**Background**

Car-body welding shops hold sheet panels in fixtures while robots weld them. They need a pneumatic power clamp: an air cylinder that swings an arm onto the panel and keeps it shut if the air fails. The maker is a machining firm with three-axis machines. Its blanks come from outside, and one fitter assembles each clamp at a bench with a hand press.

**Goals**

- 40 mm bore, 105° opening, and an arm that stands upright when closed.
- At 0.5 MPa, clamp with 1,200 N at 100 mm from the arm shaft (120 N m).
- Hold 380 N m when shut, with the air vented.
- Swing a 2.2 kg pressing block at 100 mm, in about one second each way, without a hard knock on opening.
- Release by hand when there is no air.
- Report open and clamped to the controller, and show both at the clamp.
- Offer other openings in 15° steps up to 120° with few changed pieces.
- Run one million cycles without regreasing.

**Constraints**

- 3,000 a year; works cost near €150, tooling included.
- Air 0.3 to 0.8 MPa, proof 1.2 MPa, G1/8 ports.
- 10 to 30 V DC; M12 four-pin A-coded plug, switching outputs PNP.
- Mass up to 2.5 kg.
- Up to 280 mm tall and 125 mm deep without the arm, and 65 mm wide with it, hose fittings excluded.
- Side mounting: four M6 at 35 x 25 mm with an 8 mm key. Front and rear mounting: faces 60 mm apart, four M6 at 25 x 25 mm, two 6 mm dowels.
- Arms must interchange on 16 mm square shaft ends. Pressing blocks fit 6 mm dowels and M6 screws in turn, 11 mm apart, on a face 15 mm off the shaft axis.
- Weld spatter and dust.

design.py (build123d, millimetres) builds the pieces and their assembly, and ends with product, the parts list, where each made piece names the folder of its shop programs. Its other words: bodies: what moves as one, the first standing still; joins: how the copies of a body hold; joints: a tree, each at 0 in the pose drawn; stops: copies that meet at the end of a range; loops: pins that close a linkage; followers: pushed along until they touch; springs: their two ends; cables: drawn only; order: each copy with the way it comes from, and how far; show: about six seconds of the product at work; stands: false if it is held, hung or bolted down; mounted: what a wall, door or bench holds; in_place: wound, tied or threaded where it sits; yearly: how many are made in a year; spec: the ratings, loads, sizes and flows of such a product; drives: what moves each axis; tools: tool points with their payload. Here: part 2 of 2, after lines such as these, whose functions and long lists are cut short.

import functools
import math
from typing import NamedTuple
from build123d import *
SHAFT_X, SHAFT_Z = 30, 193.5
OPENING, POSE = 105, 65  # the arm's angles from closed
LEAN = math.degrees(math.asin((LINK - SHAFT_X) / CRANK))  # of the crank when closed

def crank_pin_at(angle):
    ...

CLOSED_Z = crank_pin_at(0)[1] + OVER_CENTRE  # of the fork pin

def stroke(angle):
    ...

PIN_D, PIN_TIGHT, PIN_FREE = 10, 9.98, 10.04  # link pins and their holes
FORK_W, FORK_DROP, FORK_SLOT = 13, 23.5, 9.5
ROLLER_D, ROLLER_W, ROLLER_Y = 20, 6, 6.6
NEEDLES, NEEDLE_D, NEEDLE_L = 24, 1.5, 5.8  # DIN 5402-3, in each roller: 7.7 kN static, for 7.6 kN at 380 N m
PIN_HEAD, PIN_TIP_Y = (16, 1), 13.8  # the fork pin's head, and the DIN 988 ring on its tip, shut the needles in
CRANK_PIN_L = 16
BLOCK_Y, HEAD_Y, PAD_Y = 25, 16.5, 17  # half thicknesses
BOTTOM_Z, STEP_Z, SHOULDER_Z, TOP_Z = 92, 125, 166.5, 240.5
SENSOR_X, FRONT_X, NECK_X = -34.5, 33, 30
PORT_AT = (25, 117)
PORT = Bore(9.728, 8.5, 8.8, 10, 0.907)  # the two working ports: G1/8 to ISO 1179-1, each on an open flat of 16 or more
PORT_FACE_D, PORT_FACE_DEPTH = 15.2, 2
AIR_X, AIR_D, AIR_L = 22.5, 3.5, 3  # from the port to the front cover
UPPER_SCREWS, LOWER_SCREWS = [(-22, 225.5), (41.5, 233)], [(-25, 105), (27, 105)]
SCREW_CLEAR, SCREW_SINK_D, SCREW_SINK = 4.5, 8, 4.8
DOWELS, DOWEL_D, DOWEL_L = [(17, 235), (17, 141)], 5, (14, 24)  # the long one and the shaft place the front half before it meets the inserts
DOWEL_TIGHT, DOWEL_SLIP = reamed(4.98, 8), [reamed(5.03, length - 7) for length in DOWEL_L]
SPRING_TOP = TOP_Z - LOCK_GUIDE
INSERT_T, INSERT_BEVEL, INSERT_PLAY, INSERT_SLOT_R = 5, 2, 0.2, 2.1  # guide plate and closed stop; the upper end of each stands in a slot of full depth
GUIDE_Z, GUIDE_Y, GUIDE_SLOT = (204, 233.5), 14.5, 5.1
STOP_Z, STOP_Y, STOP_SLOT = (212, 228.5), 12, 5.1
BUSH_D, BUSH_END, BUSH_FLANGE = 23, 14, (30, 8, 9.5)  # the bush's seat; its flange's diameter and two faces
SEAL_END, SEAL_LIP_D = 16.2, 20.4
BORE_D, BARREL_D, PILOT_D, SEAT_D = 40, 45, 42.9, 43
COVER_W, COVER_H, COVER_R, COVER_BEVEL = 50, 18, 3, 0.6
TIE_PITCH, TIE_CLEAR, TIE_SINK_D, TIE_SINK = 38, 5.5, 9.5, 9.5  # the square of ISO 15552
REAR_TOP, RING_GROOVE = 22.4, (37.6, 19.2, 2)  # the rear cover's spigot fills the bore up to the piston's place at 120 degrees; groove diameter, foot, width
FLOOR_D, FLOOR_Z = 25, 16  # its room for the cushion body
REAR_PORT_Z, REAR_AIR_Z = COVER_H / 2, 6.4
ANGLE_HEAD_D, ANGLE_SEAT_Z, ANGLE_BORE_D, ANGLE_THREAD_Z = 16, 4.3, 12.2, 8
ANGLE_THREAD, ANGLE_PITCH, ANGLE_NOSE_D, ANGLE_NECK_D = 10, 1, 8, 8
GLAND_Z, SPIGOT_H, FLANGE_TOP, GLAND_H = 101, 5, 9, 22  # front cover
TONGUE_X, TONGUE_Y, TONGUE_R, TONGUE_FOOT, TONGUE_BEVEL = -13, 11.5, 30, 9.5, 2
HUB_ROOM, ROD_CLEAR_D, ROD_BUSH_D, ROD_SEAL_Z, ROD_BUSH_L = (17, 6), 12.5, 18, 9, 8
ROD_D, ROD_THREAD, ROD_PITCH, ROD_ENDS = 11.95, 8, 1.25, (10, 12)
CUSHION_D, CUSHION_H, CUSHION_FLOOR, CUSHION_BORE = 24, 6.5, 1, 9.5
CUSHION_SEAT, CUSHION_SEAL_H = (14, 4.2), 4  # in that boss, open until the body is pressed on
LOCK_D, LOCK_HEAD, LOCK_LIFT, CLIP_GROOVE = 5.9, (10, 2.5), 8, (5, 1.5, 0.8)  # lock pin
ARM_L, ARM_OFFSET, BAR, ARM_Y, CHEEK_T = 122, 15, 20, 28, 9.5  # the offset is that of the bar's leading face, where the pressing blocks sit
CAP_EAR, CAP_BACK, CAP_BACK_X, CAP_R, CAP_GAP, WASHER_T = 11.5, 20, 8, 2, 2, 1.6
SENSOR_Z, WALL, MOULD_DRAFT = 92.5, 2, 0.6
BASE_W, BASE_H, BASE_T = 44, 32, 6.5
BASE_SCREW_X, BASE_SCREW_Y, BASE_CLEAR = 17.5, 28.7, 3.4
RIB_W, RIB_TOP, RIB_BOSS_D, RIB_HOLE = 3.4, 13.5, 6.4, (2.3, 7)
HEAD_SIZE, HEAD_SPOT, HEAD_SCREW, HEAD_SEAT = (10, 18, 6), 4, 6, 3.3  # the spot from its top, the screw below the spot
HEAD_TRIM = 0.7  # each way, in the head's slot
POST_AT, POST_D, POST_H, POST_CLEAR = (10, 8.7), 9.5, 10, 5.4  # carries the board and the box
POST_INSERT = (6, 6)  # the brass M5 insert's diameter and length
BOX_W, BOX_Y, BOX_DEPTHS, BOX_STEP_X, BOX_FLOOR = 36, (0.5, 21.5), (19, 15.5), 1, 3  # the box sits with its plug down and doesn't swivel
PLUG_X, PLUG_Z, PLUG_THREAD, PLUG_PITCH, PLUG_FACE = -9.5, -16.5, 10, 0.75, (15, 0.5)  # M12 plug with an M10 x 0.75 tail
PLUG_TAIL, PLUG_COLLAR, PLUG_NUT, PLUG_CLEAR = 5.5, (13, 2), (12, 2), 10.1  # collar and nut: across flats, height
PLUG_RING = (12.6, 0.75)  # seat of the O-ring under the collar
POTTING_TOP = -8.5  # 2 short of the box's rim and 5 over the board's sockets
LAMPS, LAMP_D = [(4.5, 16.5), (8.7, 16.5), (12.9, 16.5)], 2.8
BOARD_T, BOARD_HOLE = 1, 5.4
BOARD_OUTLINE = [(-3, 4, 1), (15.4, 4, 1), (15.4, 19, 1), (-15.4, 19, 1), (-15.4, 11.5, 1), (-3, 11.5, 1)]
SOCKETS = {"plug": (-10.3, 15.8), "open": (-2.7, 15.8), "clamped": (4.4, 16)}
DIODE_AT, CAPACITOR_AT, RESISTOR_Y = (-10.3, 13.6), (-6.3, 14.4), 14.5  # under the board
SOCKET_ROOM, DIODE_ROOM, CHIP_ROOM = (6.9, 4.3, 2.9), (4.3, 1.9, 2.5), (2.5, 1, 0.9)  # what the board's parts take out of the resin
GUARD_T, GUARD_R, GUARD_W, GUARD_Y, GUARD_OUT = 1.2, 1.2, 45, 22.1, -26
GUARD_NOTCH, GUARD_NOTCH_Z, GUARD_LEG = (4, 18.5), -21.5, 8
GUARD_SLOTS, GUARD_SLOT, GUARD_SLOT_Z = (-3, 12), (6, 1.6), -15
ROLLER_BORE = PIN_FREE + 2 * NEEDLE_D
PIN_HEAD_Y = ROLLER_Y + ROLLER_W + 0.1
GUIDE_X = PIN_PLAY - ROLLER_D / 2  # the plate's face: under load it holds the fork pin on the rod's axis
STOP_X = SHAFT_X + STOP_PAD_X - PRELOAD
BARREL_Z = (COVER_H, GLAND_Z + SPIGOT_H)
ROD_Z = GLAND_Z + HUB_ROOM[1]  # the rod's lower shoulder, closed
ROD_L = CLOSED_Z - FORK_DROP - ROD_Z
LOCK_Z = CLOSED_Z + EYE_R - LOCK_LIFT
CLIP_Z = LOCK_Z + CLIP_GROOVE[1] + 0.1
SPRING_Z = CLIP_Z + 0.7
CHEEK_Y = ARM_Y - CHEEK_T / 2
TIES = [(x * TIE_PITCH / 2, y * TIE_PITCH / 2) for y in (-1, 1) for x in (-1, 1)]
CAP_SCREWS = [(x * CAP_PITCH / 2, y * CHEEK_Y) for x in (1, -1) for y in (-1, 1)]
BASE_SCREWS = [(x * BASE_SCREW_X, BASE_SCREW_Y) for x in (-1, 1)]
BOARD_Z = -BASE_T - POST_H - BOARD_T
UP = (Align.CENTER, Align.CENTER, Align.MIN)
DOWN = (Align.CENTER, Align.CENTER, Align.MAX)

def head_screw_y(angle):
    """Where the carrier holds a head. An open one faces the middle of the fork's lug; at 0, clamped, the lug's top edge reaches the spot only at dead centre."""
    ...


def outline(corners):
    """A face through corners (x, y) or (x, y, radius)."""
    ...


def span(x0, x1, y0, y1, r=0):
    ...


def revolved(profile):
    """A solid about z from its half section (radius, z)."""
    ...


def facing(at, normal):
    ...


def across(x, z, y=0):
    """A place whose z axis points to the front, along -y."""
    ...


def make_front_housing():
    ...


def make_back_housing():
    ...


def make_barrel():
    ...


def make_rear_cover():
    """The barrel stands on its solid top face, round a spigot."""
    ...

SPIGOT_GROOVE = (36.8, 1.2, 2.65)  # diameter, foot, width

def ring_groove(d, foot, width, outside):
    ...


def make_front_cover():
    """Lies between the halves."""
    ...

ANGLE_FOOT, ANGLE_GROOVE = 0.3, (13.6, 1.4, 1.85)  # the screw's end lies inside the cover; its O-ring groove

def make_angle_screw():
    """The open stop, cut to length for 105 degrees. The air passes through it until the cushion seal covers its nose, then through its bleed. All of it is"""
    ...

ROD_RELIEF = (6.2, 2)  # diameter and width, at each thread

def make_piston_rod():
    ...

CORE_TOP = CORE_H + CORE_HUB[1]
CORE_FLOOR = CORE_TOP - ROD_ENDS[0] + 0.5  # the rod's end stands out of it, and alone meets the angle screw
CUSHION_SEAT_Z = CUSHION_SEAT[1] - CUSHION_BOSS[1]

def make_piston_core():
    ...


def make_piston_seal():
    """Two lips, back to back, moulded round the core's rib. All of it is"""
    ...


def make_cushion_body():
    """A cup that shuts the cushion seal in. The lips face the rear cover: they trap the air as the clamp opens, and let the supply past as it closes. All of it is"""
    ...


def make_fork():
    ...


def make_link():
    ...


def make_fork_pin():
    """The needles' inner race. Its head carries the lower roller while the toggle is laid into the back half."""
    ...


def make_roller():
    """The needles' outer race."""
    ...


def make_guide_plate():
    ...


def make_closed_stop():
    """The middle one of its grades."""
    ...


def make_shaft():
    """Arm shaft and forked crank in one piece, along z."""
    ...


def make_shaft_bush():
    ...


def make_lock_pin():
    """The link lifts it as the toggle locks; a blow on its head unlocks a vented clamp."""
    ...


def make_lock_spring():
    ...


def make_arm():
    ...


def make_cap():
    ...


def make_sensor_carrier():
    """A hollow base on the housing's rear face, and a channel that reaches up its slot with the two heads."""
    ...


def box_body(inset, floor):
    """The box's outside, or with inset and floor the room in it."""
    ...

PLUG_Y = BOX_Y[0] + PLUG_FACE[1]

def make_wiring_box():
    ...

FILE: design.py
def make_lamp_board():
    with BuildPart() as board:
        extrude(outline(BOARD_OUTLINE), BOARD_T)
        with Locations(POST_AT):
            Hole(BOARD_HOLE / 2)
    return board.part


def make_guard():
    """A shelf over the wiring box against weld spatter, with a finger bent down behind it."""
    t, r, half, top = GUARD_T, GUARD_R, GUARD_W / 2, GUARD_Y + GUARD_T
    flange = [(top, -BASE_T - t, r), (BASE_H, -BASE_T - t), (BASE_H, -BASE_T), (GUARD_Y, -BASE_T, r + t)]
    with BuildPart() as guard:
        with BuildSketch(Plane.YZ.offset(-half)):
            add(outline([*flange, (GUARD_Y, GUARD_OUT), (top, GUARD_OUT)]))
        extrude(amount=half + GUARD_NOTCH[1])
        with BuildSketch(Plane.YZ.offset(GUARD_NOTCH[1])):
            add(outline([*flange, (GUARD_Y, GUARD_OUT + t, r), (top - GUARD_LEG, GUARD_OUT + t), (top - GUARD_LEG, GUARD_OUT), (top, GUARD_OUT, r + t)]))
        extrude(amount=half - GUARD_NOTCH[1])
        with BuildSketch(Plane.XZ.offset(-GUARD_Y)):
            add(span(*GUARD_NOTCH, GUARD_OUT - 2, GUARD_NOTCH_Z, 0.6))
            with Locations([(x, GUARD_SLOT_Z) for x in GUARD_SLOTS]):
                SlotOverall(*GUARD_SLOT, rotation=90)
        extrude(amount=-t, mode=Mode.SUBTRACT)
        with Locations([(*at, -BASE_T) for at in BASE_SCREWS]):
            Hole(BASE_CLEAR / 2)
    return guard.part


# ---------------------------------------------------------------- bought parts
def socket_screw(d, length, head_d, head_h, key):
    r, tip, edge = d / 2, min(0.12 * d, 0.6), 0.1 * head_h
    with BuildPart() as screw:
        add(revolved([(0, -length), (r - tip, -length), (r, tip - length), (r, 0), (head_d / 2, 0), (head_d / 2, head_h - edge), (head_d / 2 - edge, head_h), (0, head_h)]))
        with BuildSketch(Plane.XY.offset(head_h)):
            RegularPolygon(key / 2, 6, major_radius=False)
        extrude(amount=-0.55 * head_h, mode=Mode.SUBTRACT)
    return screw.part


def make_box_screw():
    with BuildPart() as screw:
        add(revolved([(0, -12), (1.9, -12), (2.5, -11.4), (2.5, 0), (4.75, 0), (4.75, 0.4), (3.9, 1.9, 3), (1.9, 2.75), (0, 2.75)]))
        with BuildSketch(Plane.XY.offset(2.75)):
            RegularPolygon(1.5, 6, major_radius=False)
        extrude(amount=-1.6, mode=Mode.SUBTRACT)
    return screw.part


def make_head_screw():
    with BuildPart() as screw:
        add(revolved([(0, -9.5), (0.3, -9.5), (1.45, -7.2), (1.45, 0), (2.75, 0), (2.75, 1.4), (1.8, 2.4), (0, 2.4)]))
        with Locations((0, 0, 2.4)):
            Box(2.8, 0.6, 1.3, align=DOWN, mode=Mode.SUBTRACT)
            Box(0.6, 2.8, 1.3, align=DOWN, mode=Mode.SUBTRACT)
    return screw.part


def make_port_plug():
    with BuildPart() as plug:
        add(revolved([(0, -5.7), (PORT.d / 2 - 0.6, -5.7), (PORT.d / 2, -5.1), (PORT.d / 2, 0.95), (6.35, 0.95), (6.35, 0), (6.8, 0), (6.8, 1.7), (6.5, 2), (0, 2)]))
        with BuildSketch(Plane.XY.offset(2)):
            RegularPolygon(2.5, 6, major_radius=False)
        extrude(amount=-4.5, mode=Mode.SUBTRACT)
    return plug.part


def dowel(d, length):
    with BuildPart() as pin:
        Cylinder(d / 2, length, align=UP)
        chamfer(pin.edges().filter_by(GeomType.CIRCLE), 0.5)
    return pin.part


def o_ring(bore, cord):
    with BuildPart() as ring:
        Torus((bore + cord) / 2, cord / 2)
    return ring.part


def sleeve(bore, outside, length):
    return ring_groove(bore, 0, length, outside)


def lip_seal(bore, outside, height):
    """A U-section ring whose lips open toward z = 0 and stand 0.25 proud."""
    a, b = bore / 2, outside / 2
    return revolved([(a - 0.25, 0), (a + 0.7, 0), (a + 1.2, height / 2), (b - 1.2, height / 2), (b - 0.7, 0), (b + 0.25, 0), (b - 0.1, height), (a + 0.1, height)])


def make_needle_set():
    pitch_d = ROLLER_BORE - NEEDLE_D
    with BuildPart() as needles:
        with BuildSketch():
            Circle((pitch_d + NEEDLE_D / 4) / 2)
            Circle((pitch_d - NEEDLE_D / 4) / 2, mode=Mode.SUBTRACT)
            with PolarLocations(pitch_d / 2, NEEDLES):
                Circle(NEEDLE_D / 2)
        extrude(amount=NEEDLE_L)
    return needles.part


def make_e_clip():
    with BuildPart() as clip:
        add(sleeve(CLIP_GROOVE[0], 11, 0.7))
        with Locations((5.5, 0, 0)):
            Box(11, 4.1, 0.7, align=UP, mode=Mode.SUBTRACT)
    return clip.part


def make_sensing_head():
    """Origin under its screw; the sensing spot is on the face at +z."""
    width, length, height = HEAD_SIZE
    with BuildPart() as head:
        extrude(span(-width / 2, width / 2, HEAD_SCREW + HEAD_SPOT - length, HEAD_SCREW + HEAD_SPOT, 1), height)
        for d, floor in ((3.2, 0), (6, HEAD_SEAT)):
            with BuildSketch(Plane.XY.offset(floor)):
                SlotCenterToCenter(2 * HEAD_TRIM, d, rotation=90)
            extrude(amount=height, mode=Mode.SUBTRACT)
    return head.part


def hexagon(across_flats, height):
    """Flats toward x, corners turned off."""
    flat, corner = across_flats / 2, 0.555 * across_flats
    with BuildPart() as part:
        with BuildSketch():
            RegularPolygon(flat, 6, major_radius=False, rotation=30)
        extrude(amount=height)
        add(revolved([(0, 0), (flat - 0.1, 0), (corner, 0.4), (corner, height - 0.4), (flat - 0.1, height), (0, height)]), mode=Mode.INTERSECT)
    return part.part


def make_plug_nut():
    """The box's wall keeps it from turning."""
    with BuildPart() as nut:
        add(hexagon(*PLUG_NUT))
        Hole(PLUG_THREAD / 2)
    return nut.part


def make_plug():
    """M12 x 1 A-coded plug, IEC 61076-2-101; it points along +z from its shoulder."""
    with BuildPart() as plug:
        add(revolved([(0, -PLUG_TAIL), (PLUG_THREAD / 2, -PLUG_TAIL), (PLUG_THREAD / 2, 0), (6, 0), (6, 12), (5.5, 12.5), (4.2, 12.5), (4.2, 3.5), (0, 3.5)]))
        add(hexagon(*PLUG_COLLAR))
        with Locations((0, 0, 3.5)):
            with PolarLocations(2.5, 4, start_angle=45):
                Cylinder(0.5, 6.5, align=UP)
            with Locations((4.2, 0, 0)):
                Cylinder(0.7, 8, align=UP)
    return plug.part


def make_dust_cap():
    return revolved([(6, 0), (7.2, 0), (7.2, 10), (7.6, 10), (7.6, 11.5, 0.6), (0, 11.5), (0, 10), (6, 10)])


def make_light_pipe():
    return revolved([(0, -0.6), (1.2, -0.6), (1.65, 0), (LAMP_D / 2 + 0.04, 0), (LAMP_D / 2 + 0.04, 2.8), (LAMP_D / 2 - 0.2, 3.2), (0, 3.2)])


def make_potting():
    """Clear resin, poured through the carrier's window."""
    with BuildPart() as resin:
        add(box_body(WALL, BOX_FLOOR))
        split(bisect_by=Plane.XY.offset(POTTING_TOP), keep=Keep.BOTTOM)
        with Locations((*POST_AT, -BASE_T)):
            Cylinder(POST_D / 2, BOX_DEPTHS[0], align=DOWN, mode=Mode.SUBTRACT)
        with BuildSketch(Plane.XY.offset(BOARD_Z)):
            add(outline(BOARD_OUTLINE))
        extrude(amount=BOARD_T, mode=Mode.SUBTRACT)
        with Locations([(*at, BOARD_Z + BOARD_T) for at in SOCKETS.values()]):
            Box(*SOCKET_ROOM, align=UP, mode=Mode.SUBTRACT)
        with Locations((*DIODE_AT, BOARD_Z)):
            Box(*DIODE_ROOM, align=DOWN, mode=Mode.SUBTRACT)
        with Locations(Pos(*CAPACITOR_AT, BOARD_Z) * Rot(0, 0, 90), *[Pos(x, row, BOARD_Z) for x, y in LAMPS for row in (y, RESISTOR_Y)]):
            Box(*CHIP_ROOM, align=DOWN, mode=Mode.SUBTRACT)
        with BuildSketch(Plane.XZ.offset(-PLUG_Y)):
            with Locations((PLUG_X, PLUG_Z)):
                RegularPolygon(PLUG_NUT[0] / 2, 6, major_radius=False, rotation=30)
        extrude(amount=-PLUG_TAIL, mode=Mode.SUBTRACT)
        with Locations([(*at, -BASE_T - BOX_DEPTHS[1]) for at in LAMPS]):
            add(make_light_pipe(), mode=Mode.SUBTRACT)
    return resin.part


# ---------------------------------------------------------------- the pose
DROP = stroke(POSE)
FORK_Z = CLOSED_Z - DROP
CORE_Z = ROD_Z - DROP - CORE_TOP
PIN_X, PIN_Z = crank_pin_at(POSE)
ARM = Pos(SHAFT_X, 0, SHAFT_Z) * Rot(0, 90 - POSE, 0) * Rot(0, 0, 180)
SENSOR = Plane((SENSOR_X, 0, SENSOR_Z), x_dir=(0, 1, 0), z_dir=(1, 0, 0)).location
FLIP = Rot(180, 0, 0)
PLUG = SENSOR * Location((PLUG_X, PLUG_Y, PLUG_Z), (90, 0, 0))
HEADS = [SENSOR * Pos(0, head_screw_y(angle), RIB_TOP) for angle in (0, OPENING)]

if __name__ == "__main__":
    cap, roller, bush, shaft_ring, port_ring = make_cap(), make_roller(), make_shaft_bush(), o_ring(20, 1.8), o_ring(5, 1.5)
    upper_screw, lower_screw, tie_screw = socket_screw(4, 20, 7, 4, 3), socket_screw(4, 30, 7, 4, 3), socket_screw(5, 90, 8.5, 5, 4)
    arm_screw, arm_washer, carrier_screw = socket_screw(6, 20, 10, 6, 5), sleeve(6.1, 9.9, WASHER_T), socket_screw(3, 16, 5.5, 3, 2.5)
    needle_set, sensing_head, head_screw, light_pipe = make_needle_set(), make_sensing_head(), make_head_screw(), make_light_pipe()
    assembly = Compound(children=[
        Location() * make_back_housing(),  # Back housing-1
        Location() * make_front_housing(),  # Front housing-1
        across(*DOWELS[0], DOWEL_TIGHT.depth) * dowel(DOWEL_D, DOWEL_L[0]),  # Housing dowel-1
        across(*DOWELS[1], DOWEL_TIGHT.depth) * dowel(DOWEL_D, DOWEL_L[1]),  # Pilot dowel-1
        *[across(x, z, SCREW_SINK - HEAD_Y) * upper_screw for x, z in UPPER_SCREWS],  # Upper screw
        *[across(x, z, SCREW_SINK - BLOCK_Y) * lower_screw for x, z in LOWER_SCREWS],  # Lower screw
        *[facing((SHAFT_X, way * BUSH_FLANGE[1], SHAFT_Z), (0, way, 0)) * bush for way in (-1, 1)],  # Shaft bush
        *[across(SHAFT_X, SHAFT_Z, way * (BUSH_END + SEAL_END) / 2) * shaft_ring for way in (-1, 1)],  # Shaft O-ring
        across(GUIDE_X - INSERT_T / 2, sum(GUIDE_Z) / 2) * make_guide_plate(),  # Guide plate-1
        across(STOP_X + INSERT_T / 2, sum(STOP_Z) / 2) * make_closed_stop(),  # Closed stop-1
        across(*PORT_AT, PORT_FACE_DEPTH - BLOCK_Y) * make_port_plug(),  # Port plug-1
        across(*PORT_AT, PORT_FACE_DEPTH - BLOCK_Y - 0.475) * o_ring(10, 1.2),  # Plug O-ring-1
        Pos(0, 0, GLAND_Z) * make_front_cover(),  # Front cover-1
        Pos(0, 0, GLAND_Z + ROD_SEAL_Z + 0.5) * lip_seal(12, ROD_BUSH_D, 4.5),  # Rod seal-1
        Pos(0, 0, GLAND_Z + GLAND_H - ROD_BUSH_L) * sleeve(12, ROD_BUSH_D, ROD_BUSH_L),  # Rod bush-1
        Pos(0, 0, GLAND_Z + SPIGOT_GROOVE[1] + SPIGOT_GROOVE[2] / 2) * o_ring(36, 2),  # Front O-ring-1
        *[across(AIR_X, PORT_AT[1], way * (TONGUE_Y + 0.6)) * port_ring for way in (-1, 1)],  # Port O-ring
        Pos(0, 0, BARREL_Z[0]) * make_barrel(),  # Barrel-1
        Location() * make_rear_cover(),  # Rear cover-1
        Pos(0, 0, RING_GROOVE[1] + RING_GROOVE[2] / 2) * o_ring(37, 1.5),  # Rear O-ring-1
        *[Pos(x, y, TIE_SINK) * FLIP * tie_screw for x, y in TIES],  # Tie screw
        Location() * make_angle_screw(),  # Angle screw-1
        Pos(0, 0, ANGLE_GROOVE[1] + ANGLE_GROOVE[2] / 2) * o_ring(13, 1.5),  # Screw O-ring-1
        Pos(0, 0, ROD_Z - DROP) * make_piston_rod(),  # Piston rod-1
        Pos(0, 0, CORE_Z) * make_piston_core(),  # Piston core-1
        Pos(0, 0, CORE_Z) * make_piston_seal(),  # Piston seal-1
        Pos(0, 0, CORE_Z - CUSHION_H) * make_cushion_body(),  # Cushion body-1
        Pos(0, 0, CORE_Z + CUSHION_SEAT_Z - CUSHION_SEAL_H) * lip_seal(ANGLE_NOSE_D, CUSHION_SEAT[0], CUSHION_SEAL_H),  # Cushion seal-1
        Pos(0, 0, FORK_Z) * make_fork(),  # Fork-1
        facing((0, 0, FORK_Z), (0, 1, 0)) * make_fork_pin(),  # Fork pin-1
        *[facing((0, way * ROLLER_Y, FORK_Z), (0, way, 0)) * roller for way in (-1, 1)],  # Roller
        *[facing((0, way * (ROLLER_Y + (ROLLER_W - NEEDLE_L) / 2), FORK_Z), (0, way, 0)) * needle_set for way in (-1, 1)],  # Needle set
        across(0, FORK_Z, -PIN_HEAD_Y) * sleeve(PIN_D + 0.05, *PIN_HEAD),  # Thrust ring-1
        across(0, FORK_Z) * Rot(0, 0, math.degrees(math.atan2(PIN_Z - FORK_Z, PIN_X))) * make_link(),  # Link-1
        across(PIN_X, PIN_Z, CRANK_PIN_L / 2) * dowel(PIN_D, CRANK_PIN_L),  # Crank pin-1
        across(SHAFT_X, SHAFT_Z) * Rot(0, 0, POSE - LEAN) * make_shaft(),  # Shaft-1
        Pos(0, 0, LOCK_Z) * make_lock_pin(),  # Lock pin-1
        Pos(0, 0, CLIP_Z) * make_e_clip(),  # Lock clip-1
        Pos(0, 0, SPRING_Z) * make_lock_spring(),  # Lock spring-1
        ARM * make_arm(),  # Arm-1
        *[ARM * Pos(0, way * CHEEK_Y, 0) * cap for way in (-1, 1)],  # Cap
        *[ARM * Pos(x, y, -CAP_EAR) * FLIP * arm_washer for x, y in CAP_SCREWS],  # Arm washer
        *[ARM * Pos(x, y, -CAP_EAR - WASHER_T) * FLIP * arm_screw for x, y in CAP_SCREWS],  # Arm screw
        SENSOR * make_sensor_carrier(),  # Sensor carrier-1
        *[place * sensing_head for place in HEADS],  # Sensing head
        *[place * Pos(0, 0, HEAD_SEAT) * head_screw for place in HEADS],  # Head screw
        SENSOR * Pos(*POST_AT, -BASE_T - POST_H) * FLIP * ring_groove(5, -POST_INSERT[1], POST_INSERT[1], POST_INSERT[0]),  # Post insert-1
        SENSOR * Pos(0, 0, BOARD_Z) * make_lamp_board(),  # Lamp board-1
        SENSOR * make_wiring_box(),  # Wiring box-1
        *[SENSOR * Pos(*at, -BASE_T - BOX_DEPTHS[1]) * light_pipe for at in LAMPS],  # Light pipe
        SENSOR * Pos(*POST_AT, -BASE_T - BOX_DEPTHS[1]) * FLIP * make_box_screw(),  # Box screw-1
        PLUG * make_plug(),  # Sensor plug-1
        PLUG * Pos(0, 0, -PLUG_RING[1] / 2) * o_ring(PLUG_THREAD, 1),  # Panel O-ring-1
        PLUG * Pos(0, 0, PLUG_FACE[1] - BOX_FLOOR - PLUG_NUT[1] - 0.15) * make_plug_nut(),  # Plug nut-1
        PLUG * Pos(0, 0, 2.5) * make_dust_cap(),  # Dust cap-1
        SENSOR * make_potting(),  # Potting-1
        SENSOR * make_guard(),  # Guard-1
        *[SENSOR * Pos(*at, -BASE_T - GUARD_T) * FLIP * carrier_screw for at in BASE_SCREWS],  # Carrier screw
    ])


def copies(name, count):
    return [f"{name}-{k + 1}" for k in range(count)]


def thread(male, d, pitch, z0, z1):
    return {"male": male, "d": d, "pitch": pitch, "from": [0, 0, z0], "to": [0, 0, z1]}


def on_sensor(x, y, z, way=None):
    """A point of a lead, given on the sensor's axes."""
    return ["frame", [SENSOR_X + z, x, SENSOR_Z + y], *([[way[2], way[0], way[1]]] if way else [])]


def slack_loop(way, socket):
    """40 mm of lead lie in the hollow base, so that it is plugged in before the box closes, and the open head can be moved."""
    x, y = socket
    return [(x + way * dx, y + dy, z) for dx, dy, z in ((0.2, -3, -1.2), (2, -9, -1.5), (7.5, -11, -2), (12, -6.5, -2.4), (10.5, -1, -2.6), (5, 0.6, -2.8), (1, 0.4, -5.3))]


def plug_lead(k, colour):
    x, (socket_x, socket_y) = k - 1.5, SOCKETS["plug"]
    tail = PLUG_Y + PLUG_TAIL
    return {"d": 0.8, "finish": f"{colour} plastic", "through": [on_sensor(PLUG_X + x, tail, PLUG_Z, (0, 1, 0)), on_sensor(PLUG_X + x, tail + 3, PLUG_Z + 4), on_sensor(socket_x + x, socket_y - 3, PLUG_Z + 8),
                                                                 on_sensor(socket_x + x, socket_y, BOARD_Z + BOARD_T + 3, (0, 0, -1))]}


def head_lead(angle, socket, *way):
    start = head_screw_y(angle) + HEAD_SCREW + HEAD_SPOT - HEAD_SIZE[1]
    return {"d": 1.6, "finish": "black rubber", "through": [on_sensor(0, start, RIB_TOP + HEAD_SIZE[2] / 2, (0, -1, 0)), *(on_sensor(*p) for p in way),
                                                            on_sensor(*SOCKETS[socket], BOARD_Z + BOARD_T, (0, 0, -1))]}


ARM_BACK = [math.cos(math.radians(POSE)), 0, math.sin(math.radians(POSE))]  # the way the arm comes off the squares
ARM_FACE = [-v for v in ARM_BACK]
TOOL_POINT = list((ARM * Pos(100, 0, ARM_OFFSET)).position)
FRONT, BACK, ABOVE, BELOW, REAR, INSIDE = [0, -1, 0], [0, 1, 0], [0, 0, 1], [0, 0, -1], [-1, 0, 0], [1, 0, 0]
BLACK, ANODISED, NITRILE = "blackened steel", "#58595b anodised aluminium", {"material": "rubber NBR", "finish": "black rubber"}
HARD_PIN = {"material": "bearing steel 100Cr6", "finish": "steel"}
AIR_FORCE = math.pi * BORE_D**2 / 4  # N at 1 MPa


def put(names, way, travel):
    return {"put": [names] if isinstance(names, str) else names, "from": way, "travel": travel}


def cap_steps(k, side):
    """A cap takes its washers and screws, comes in from the side under the square, and is drawn up to the arm."""
    washers, screws = ([f"{name}-{k}", f"{name}-{k + 2}"] for name in ("Arm washer", "Arm screw"))
    return [{"group": f"cap {k}", "steps": [{"put": [f"Cap-{k}"]}, put(washers, ARM_FACE, 10), put(screws, ARM_FACE, 25)]},
            {"put": [f"@cap {k}"], "path": [[7.5 * v for v in ARM_FACE], [20 * v for v in side]]}]


product = {
    "name": "Pneumatic power clamp, 40 mm bore, 105 degrees",
    "yearly": 3000,
    "pieces": {
        "Back housing": {"folder": "back_housing", "material": "aluminium 6061-T6", "finish": ANODISED},
        "Front housing": {"folder": "front_housing", "material": "aluminium 6061-T6", "finish": ANODISED},
        "Guide plate": {"folder": "guide_plate", "material": "case-hardening steel 16MnCr5", "finish": "steel"},
        "Closed stop": {"folder": "closed_stop", "material": "case-hardening steel 16MnCr5", "finish": "steel"},
        "Front cover": {"folder": "front_cover", "material": "aluminium 6061-T6", "finish": "aluminium"},
        "Barrel": {"folder": "barrel", "material": "aluminium 6063-T6", "finish": "aluminium"},
        "Rear cover": {"folder": "rear_cover", "material": "aluminium 6061-T6", "finish": ANODISED, "threads": [thread(False, ANGLE_THREAD, ANGLE_PITCH, ANGLE_THREAD_Z, FLOOR_Z)]},
        "Angle screw": {"folder": "angle_screw", "material": "free-cutting steel 11SMnPb30", "finish": "zinc steel", "threads": [thread(True, ANGLE_THREAD, ANGLE_PITCH, ANGLE_THREAD_Z - 0.2, FLOOR_Z + 0.7)]},
        "Piston rod": {"folder": "piston_rod", "material": "steel C45", "finish": "chrome",
                       "threads": [thread(True, ROD_THREAD, ROD_PITCH, -ROD_RELIEF[1], -ROD_ENDS[0]), thread(True, ROD_THREAD, ROD_PITCH, ROD_L + ROD_RELIEF[1], ROD_L + ROD_ENDS[1])]},
        "Piston core": {"folder": "piston_core", "material": "aluminium 6061-T6", "finish": "aluminium", "threads": [thread(False, ROD_THREAD, ROD_PITCH, CORE_TOP, CORE_FLOOR)]},
        "Piston seal": {"folder": "piston_seal", **NITRILE},
        "Cushion body": {"folder": "cushion_body", "material": "aluminium 6061-T6", "finish": "aluminium"},
        "Fork": {"folder": "fork", "material": "alloy steel 42CrMo4", "finish": "steel", "threads": [thread(False, ROD_THREAD, ROD_PITCH, -FORK_DROP, -FORK_SLOT)]},
        "Fork pin": {"folder": "fork_pin", **HARD_PIN},
        "Roller": {"folder": "roller", "material": "bearing steel 100Cr6", "finish": "steel"},
        "Link": {"folder": "link", "material": "case-hardening steel 16MnCr5", "finish": "steel"},
        "Shaft": {"folder": "shaft", "material": "alloy steel 42CrMo4", "finish": BLACK},
        "Shaft bush": {"folder": "shaft_bush", "material": "phosphor bronze", "finish": "bronze"},
        "Lock pin": {"folder": "lock_pin", "material": "steel C45", "finish": BLACK},
        "Lock spring": {"folder": "lock_spring", "material": "spring steel", "finish": "steel"},
        "Arm": {"folder": "arm", "material": "alloy steel 42CrMo4", "finish": BLACK},
        "Cap": {"folder": "cap", "material": "alloy steel 42CrMo4", "finish": BLACK},
        "Sensor carrier": {"folder": "sensor_carrier", "material": "PBT-GF30", "finish": "black plastic"},
        "Wiring box": {"folder": "wiring_box", "material": "PBT-GF30", "finish": "black plastic"},
        "Lamp board": {"folder": "lamp_board", "material": "FR4", "finish": "green plastic"},
        "Guard": {"folder": "guard", "material": "steel DC01", "finish": "zinc steel"},
        "Housing dowel": {"bought": "ISO2338 5x14"},
        "Pilot dowel": {"bought": "ISO2338 5x24"},
        "Upper screw": {"bought": "ISO4762 M4x20", "finish": BLACK},
        "Lower screw": {"bought": "ISO4762 M4x30", "finish": BLACK},
        "Tie screw": {"bought": "ISO4762 M5x90", "finish": BLACK},
        "Carrier screw": {"bought": "ISO4762 M3x16", "finish": BLACK},
        "Box screw": {"bought": "ISO7380 M5x12", "finish": BLACK},
        "Head screw": {"bought": "TAPPING 2.9x9.5"},
        "Post insert": {"bought": "INSERT M5x6"},
        "Lock clip": {"bought": "DIN6799 5"},
        "Arm screw": {"bought": "ISO4762 M6x20", "finish": BLACK},
        "Arm washer": {"bought": "spring lock washer DIN 7980 M6", "material": "spring steel", "finish": "zinc steel"},
        "Needle set": {"bought": "24 needle rollers DIN 5402-3 1.5 x 5.8 G2", **HARD_PIN},
        "Thrust ring": {"bought": "hardened shim washer DIN 988 10 x 16 x 1", "material": "spring steel", "finish": "steel"},
        "Crank pin": {"bought": "hardened and ground dowel pin DIN 6325 10 m6 x 16", **HARD_PIN},
        "Rod bush": {"bought": "oil-filled sintered bronze bush ISO 2795 12 x 18 x 8", "material": "sintered bronze", "finish": "bronze"},
        "Shaft O-ring": {"bought": "ORING 20x1.8", **NITRILE},
        "Front O-ring": {"bought": "ORING 36x2", **NITRILE},
        "Port O-ring": {"bought": "ORING 5x1.5", **NITRILE},
        "Plug O-ring": {"bought": "ORING 10x1.2", **NITRILE},
        "Rear O-ring": {"bought": "ORING 37x1.5", **NITRILE},
        "Screw O-ring": {"bought": "ORING 13x1.5", **NITRILE},
        "Panel O-ring": {"bought": "ORING 10x1", **NITRILE},
        "Potting": {"bought": "clear two-part polyurethane potting resin", "material": "polyurethane", "finish": "clear", "grams": 6},
        "Rod seal": {"bought": "pneumatic rod lip seal 12 x 18 x 4.5, NBR", **NITRILE},
        "Cushion seal": {"bought": "pneumatic lip seal 8 x 14 x 4, NBR", **NITRILE},
        "Port plug": {"bought": "hex socket blanking plug G1/8", "material": "brass C360", "finish": "nickel", "threads": [thread(True, PORT.d, PORT.pitch, 0, -5.7)]},
        "Sensing head": {"bought": "inductive proximity sensor 10 x 18 x 6, 10-30 V DC, reverse-polarity protected, PNP NO 150 mA, 2 mm, potted, with a fixing slot, lead with JST SH plug", "material": "PBT-GF30", "finish": "black plastic", "grams": 3},
        "Sensor plug": {"bought": "M12 panel plug, A-coded, 4 pins, 60 V 4 A, leads with JST SH plug", "material": "brass C360", "finish": "nickel", "grams": 7, "threads": [thread(True, PLUG_THREAD, PLUG_PITCH, 0, -PLUG_TAIL), thread(True, 12, 1, 3, 12)]},
        "Dust cap": {"bought": "screw-on dust cap for M12 plugs", "material": "LDPE", "finish": "#c9c6c0 plastic", "threads": [thread(False, 12, 1, 0, 10)]},
        "Plug nut": {"bought": "panel nut M10 x 0.75, 12 across flats", "material": "brass C360", "finish": "nickel", "threads": [thread(False, PLUG_THREAD, PLUG_PITCH, 0, PLUG_NUT[1])]},
        "Light pipe": {"bought": "press-in light pipe 3 mm", "material": "PC", "finish": "clear"},
    },
    "bodies": {
        "frame": ["Back housing-1"],
        "rod": ["Piston rod-1", "Piston core-1", "Piston seal-1", "Cushion body-1", "Cushion seal-1", "Fork-1", "Fork pin-1", "Thrust ring-1"],
        "link": ["Link-1"],
        "arm": ["Shaft-1", "Crank pin-1", "Arm-1", *copies("Cap", 2), *copies("Arm washer", 4), *copies("Arm screw", 4)],
        "front roller": ["Roller-1", "Needle set-1"],
        "back roller": ["Roller-2", "Needle set-2"],
        "lock pin": ["Lock pin-1", "Lock clip-1", "Lock spring-1"],  # the spring's foot rides on the clip while its head stays in the housing
    },
    "joins": [
        *[[pin, "Back housing-1", "press"] for pin in ("Housing dowel-1", "Pilot dowel-1")],
        ["Shaft bush-1", "Front housing-1", "press"], ["Shaft bush-2", "Back housing-1", "press"],
        ["Rod bush-1", "Front cover-1", "press"],
        ["Piston seal-1", "Piston core-1", "overmould"], ["Cushion body-1", "Piston core-1", "press"],
        ["Piston rod-1", "Piston core-1", "glue"], ["Piston rod-1", "Fork-1", "glue"],  # anaerobic thread locker; in the piston it also seals the thread
        ["Fork pin-1", "Fork-1", "press"], ["Crank pin-1", "Shaft-1", "press"],
        ["Post insert-1", "Sensor carrier-1", "press"],  # knurled, and melted in with a hot tip
        *[[pipe, "Wiring box-1", "press"] for pipe in copies("Light pipe", 3)],
        ["Potting-1", "Wiring box-1", "glue"],  # it bonds as it cures
    ],
    "joints": [
        {"name": "piston", "type": "slide", "on": "frame", "moves": "rod", "at": [0, 0, GLAND_Z + GLAND_H - ROD_BUSH_L / 2], "axis": ABOVE, "range": [DROP - stroke(OPENING), DROP]},
        {"name": "fork pin", "type": "hinge", "on": "rod", "moves": "link", "at": [0, 0, FORK_Z], "axis": BACK},
        {"name": "arm", "type": "hinge", "on": "frame", "moves": "arm", "at": [SHAFT_X, 0, SHAFT_Z], "axis": BACK, "range": [POSE - OPENING, POSE]},
        {"name": "front roller", "type": "hinge", "on": "rod", "moves": "front roller", "at": [0, -ROLLER_Y - ROLLER_W / 2, FORK_Z], "axis": BACK},
        {"name": "back roller", "type": "hinge", "on": "rod", "moves": "back roller", "at": [0, ROLLER_Y + ROLLER_W / 2, FORK_Z], "axis": BACK},
        # Struck right down, the pin leaves the link 13 degrees short of dead centre, five times its friction angle: 40 N at the arm's tip then open it.
        {"name": "lock pin", "type": "slide", "on": "frame", "moves": "lock pin", "at": [0, 0, TOP_Z - 2], "axis": ABOVE, "range": [0, LOCK_LIFT]},
    ],
    "loops": [{"between": ["link", "arm"], "at": [PIN_X, 0, PIN_Z], "axis": BACK}],
    "followers": [{"joint": "lock pin", "between": ["Lock pin-1", "Link-1"], "toward": -1}],
    "springs": [{"copy": "Lock spring-1", "from": ["lock pin", [0, 0, SPRING_Z]], "to": ["frame", [0, 0, SPRING_TOP]]}],
    "stops": [
        {"joint": "piston", "at": DROP, "between": ["Piston core-1", "Front cover-1"]},
        {"joint": "piston", "at": DROP - stroke(OPENING), "between": ["Piston rod-1", "Angle screw-1"]},
        {"joint": "arm", "at": POSE, "between": ["Shaft-1", "Closed stop-1"]},  # the toggle wedges the crank against it by PRELOAD, so the shut arm has no play
        {"joint": "lock pin", "at": 0, "between": ["Lock pin-1", "Back housing-1"]},
    ],
    # Rated at 0.5 MPa, peak at 0.8 MPa; one stroke a second. These are the closing forces; the rod side opens with 9 % less
    "drives": [{"joint": "piston", "by": ["Barrel-1", "Piston seal-1"], "rated": round(0.5 * AIR_FORCE), "peak": round(0.8 * AIR_FORCE), "speed": 62}],
    "tools": [{"on": "Arm-1", "at": TOOL_POINT, "payload_kg": 2.2}],
    # Air: 0.3 to 0.8 MPa from a 5/2 valve outside, to the G1/8 ports in the rear cover (closes) and the back housing (opens).
    #   Both ports take a meter-out flow control, set for a stroke a second. The last 10.5 mm of opening squeeze the trapped air 2.4 to 1 against the bleed.
    #   The cell's stop button vents that valve; the toggle then keeps a closed clamp shut.
    # 24 V DC (10 to 30 V, 0.33 A at most) from the cell's controller: M12 pins 1 and 3, four leads to the board's socket J1, straight to both heads, and through a diode to the green lamp alone.
    # Clamped head: three-core lead to J3; its PNP output (150 mA) lights the red lamp and leaves on pin 2.
    # Open head: three-core lead to J2; its PNP output (150 mA) lights the yellow lamp and leaves on pin 4.
    "cables": [
        head_lead(0, "clamped", (2.4, 84, 16), (4.1, 76, 11.5), (4.1, 66, 9.5), (4.1, 50, 9.5), (4.1, 34, 9.5), (4.1, 25, 6.5), (4.1, 19.5, 0.3), *slack_loop(1, SOCKETS["clamped"])),
        head_lead(OPENING, "open", (-0.8, 25.5, 14), (-2, 22.5, 7), (-2.7, 19.5, 0.3), *slack_loop(-1, SOCKETS["open"])),
        *[plug_lead(k, colour) for k, colour in enumerate(("brown", "white", "blue", "black"))],
    ],
    # Needles, link eyes, bushes and the lock pin take MoS2 grease. With a friction of 0.12 in the eyes and 35 N at the seals, about 530 N of the piston's 628 lock 120 N m,
    #   and 330 N of the rod side's 572 unlock it.
    # Torques in N m: arm screws 10, closed side first; rod 10; angle screw 2; housing screws 2.5; tie screws 2; box screw 0.5; carrier screws 0.4.
    # Angle, housing, tie, box and carrier screws take a medium thread locker.
    "order": [
        {"put": ["Back housing-1"]},
        put("Shaft O-ring-2", FRONT, 20), put("Shaft bush-2", FRONT, 20), put("Port O-ring-2", FRONT, 15), put(["Housing dowel-1", "Pilot dowel-1"], FRONT, 15),
        # The seal is pressed and cured on the core in its mould
        {"group": "piston", "steps": [{"put": ["Piston core-1"]}, {"put": ["Piston seal-1"], "in_place": "poured"}, put("Cushion seal-1", BELOW, 10), put("Cushion body-1", BELOW, 10), put("Piston rod-1", ABOVE, 15)]},
        # The needles go into the rollers in grease, round a dummy pin that the fork pin pushes out.
        {"group": "axle", "steps": [{"put": ["Roller-2"]}, put("Needle set-2", FRONT, 10), put("Fork pin-1", BACK, 30)]},
        {"group": "roller", "steps": [{"put": ["Roller-1"]}, put("Needle set-1", FRONT, 10)]},

        {"group": "train", "steps": [
            {"put": ["Front cover-1"]}, put("Rod seal-1", ABOVE, 20), put("Rod bush-1", ABOVE, 15), put("Front O-ring-1", BELOW, 8),
            put("@piston", BELOW, 70), put("Fork-1", ABOVE, 15),
            put("Link-1", ABOVE, 20), put("@axle", BACK, 30), put("Shaft-1", ABOVE, 30), put("Crank pin-1", FRONT, 30)]},
        # The back half lies joint face up. Gripped by the shaft's square and the front cover, the train has no freedom left.
        put("@train", FRONT, 60), put("@roller", FRONT, 10), put("Thrust ring-1", FRONT, 5),
        put(["Guide plate-1", "Closed stop-1"], FRONT, 35),
        {"group": "lock", "steps": [{"put": ["Lock pin-1"]}, put("Lock spring-1", BELOW, 15), put("Lock clip-1", REAR, 12)]},
        put("@lock", FRONT, 20),
        {"group": "front half", "steps": [{"put": ["Front housing-1"]}, put("Shaft O-ring-1", BACK, 20), put("Shaft bush-1", BACK, 20), put("Port O-ring-1", BACK, 15)]},
        put("@front half", FRONT, 35),
        put([*copies("Upper screw", 2), *copies("Lower screw", 2)], FRONT, 35), put("Plug O-ring-1", FRONT, 6), put("Port plug-1", FRONT, 12),
        put("Barrel-1", BELOW, 70),
        {"group": "bottom", "steps": [{"put": ["Rear cover-1"]}, put("Rear O-ring-1", ABOVE, 8)]},
        put("@bottom", BELOW, 10), put(copies("Tie screw", 4), BELOW, 105),
        {"group": "stop screw", "steps": [{"put": ["Angle screw-1"]}, put("Screw O-ring-1", BELOW, 6)]},
        put("@stop screw", BELOW, 40),
        {"group": "box", "steps": [{"put": ["Wiring box-1"]}, put(copies("Light pipe", 3), REAR, 8), put("Plug nut-1", INSIDE, 22), put("Panel O-ring-1", BELOW, 4), put("Sensor plug-1", BELOW, 8),
                                   put("Dust cap-1", BELOW, 16), put("Lamp board-1", INSIDE, 16)]},
        # Before it is screwed fast, the clamped head is slid in a gauge until it switches at dead centre.
        {"group": "sensor", "steps": [{"put": ["Sensor carrier-1"]}, put("Post insert-1", REAR, 10), put(copies("Sensing head", 2), INSIDE, 8), put(copies("Head screw", 2), INSIDE, 15),
                                      put("@box", REAR, 20), put("Box screw-1", REAR, 18), {"put": ["Potting-1"], "in_place": "poured"}]},
        put("@sensor", REAR, 25), put("Guard-1", REAR, 25), put(copies("Carrier screw", 2), REAR, 35),
        put("Arm-1", ARM_BACK, 60), *cap_steps(1, BACK), *cap_steps(2, FRONT),
    ],
    "show": [{"move": {"piston": DROP - stroke(OPENING)}, "seconds": 0.8}, {"move": {"piston": DROP}, "seconds": 1.5}, {"light": True, "seconds": 1},
             {"move": {"piston": DROP - stroke(OPENING)}, "seconds": 1.5}, {"move": {"piston": 0}, "seconds": 0.8}],
    "stands": False,
    "mounted": ["Back housing-1"],  # or by the other side face, or across both halves by the front or rear face
    "spec": {
        "grams": 2050, "volts": 24,
        "mates": [["Rear cover-1", "G1/8"], ["Back housing-1", "G1/8"], ["Front housing-1", "G1/8"], ["Back housing-1", "M6"], ["Front housing-1", "M6"], ["Sensor plug-1", "M12x1"]],
        # All through the swing it carries the 2.2 N m of a pressing block; the 120 N m of clamping arise only next to dead centre
        "work": [{"drive": "piston", "by": "fluid", "out": "arm", "travel": OPENING, "newtons": 2200, "rated": round(0.5 * AIR_FORCE)}],
        "loads": [{"in": "Barrel-1", "bar": 12}, {"joint": "arm", "newton_metres": 380}],
        "flows": [{"of": "air", "bar": 8, "in": [0, COVER_W / 2 - 2, REAR_PORT_Z], "out": [0, -15, (REAR_TOP + CORE_Z) / 2], "bore": 3},
                  {"of": "air", "bar": 8, "in": [PORT_AT[0], BLOCK_Y - 4, PORT_AT[1]], "out": [0, -15, (CORE_Z + GLAND_Z) / 2], "bore": 3}],
    },
}
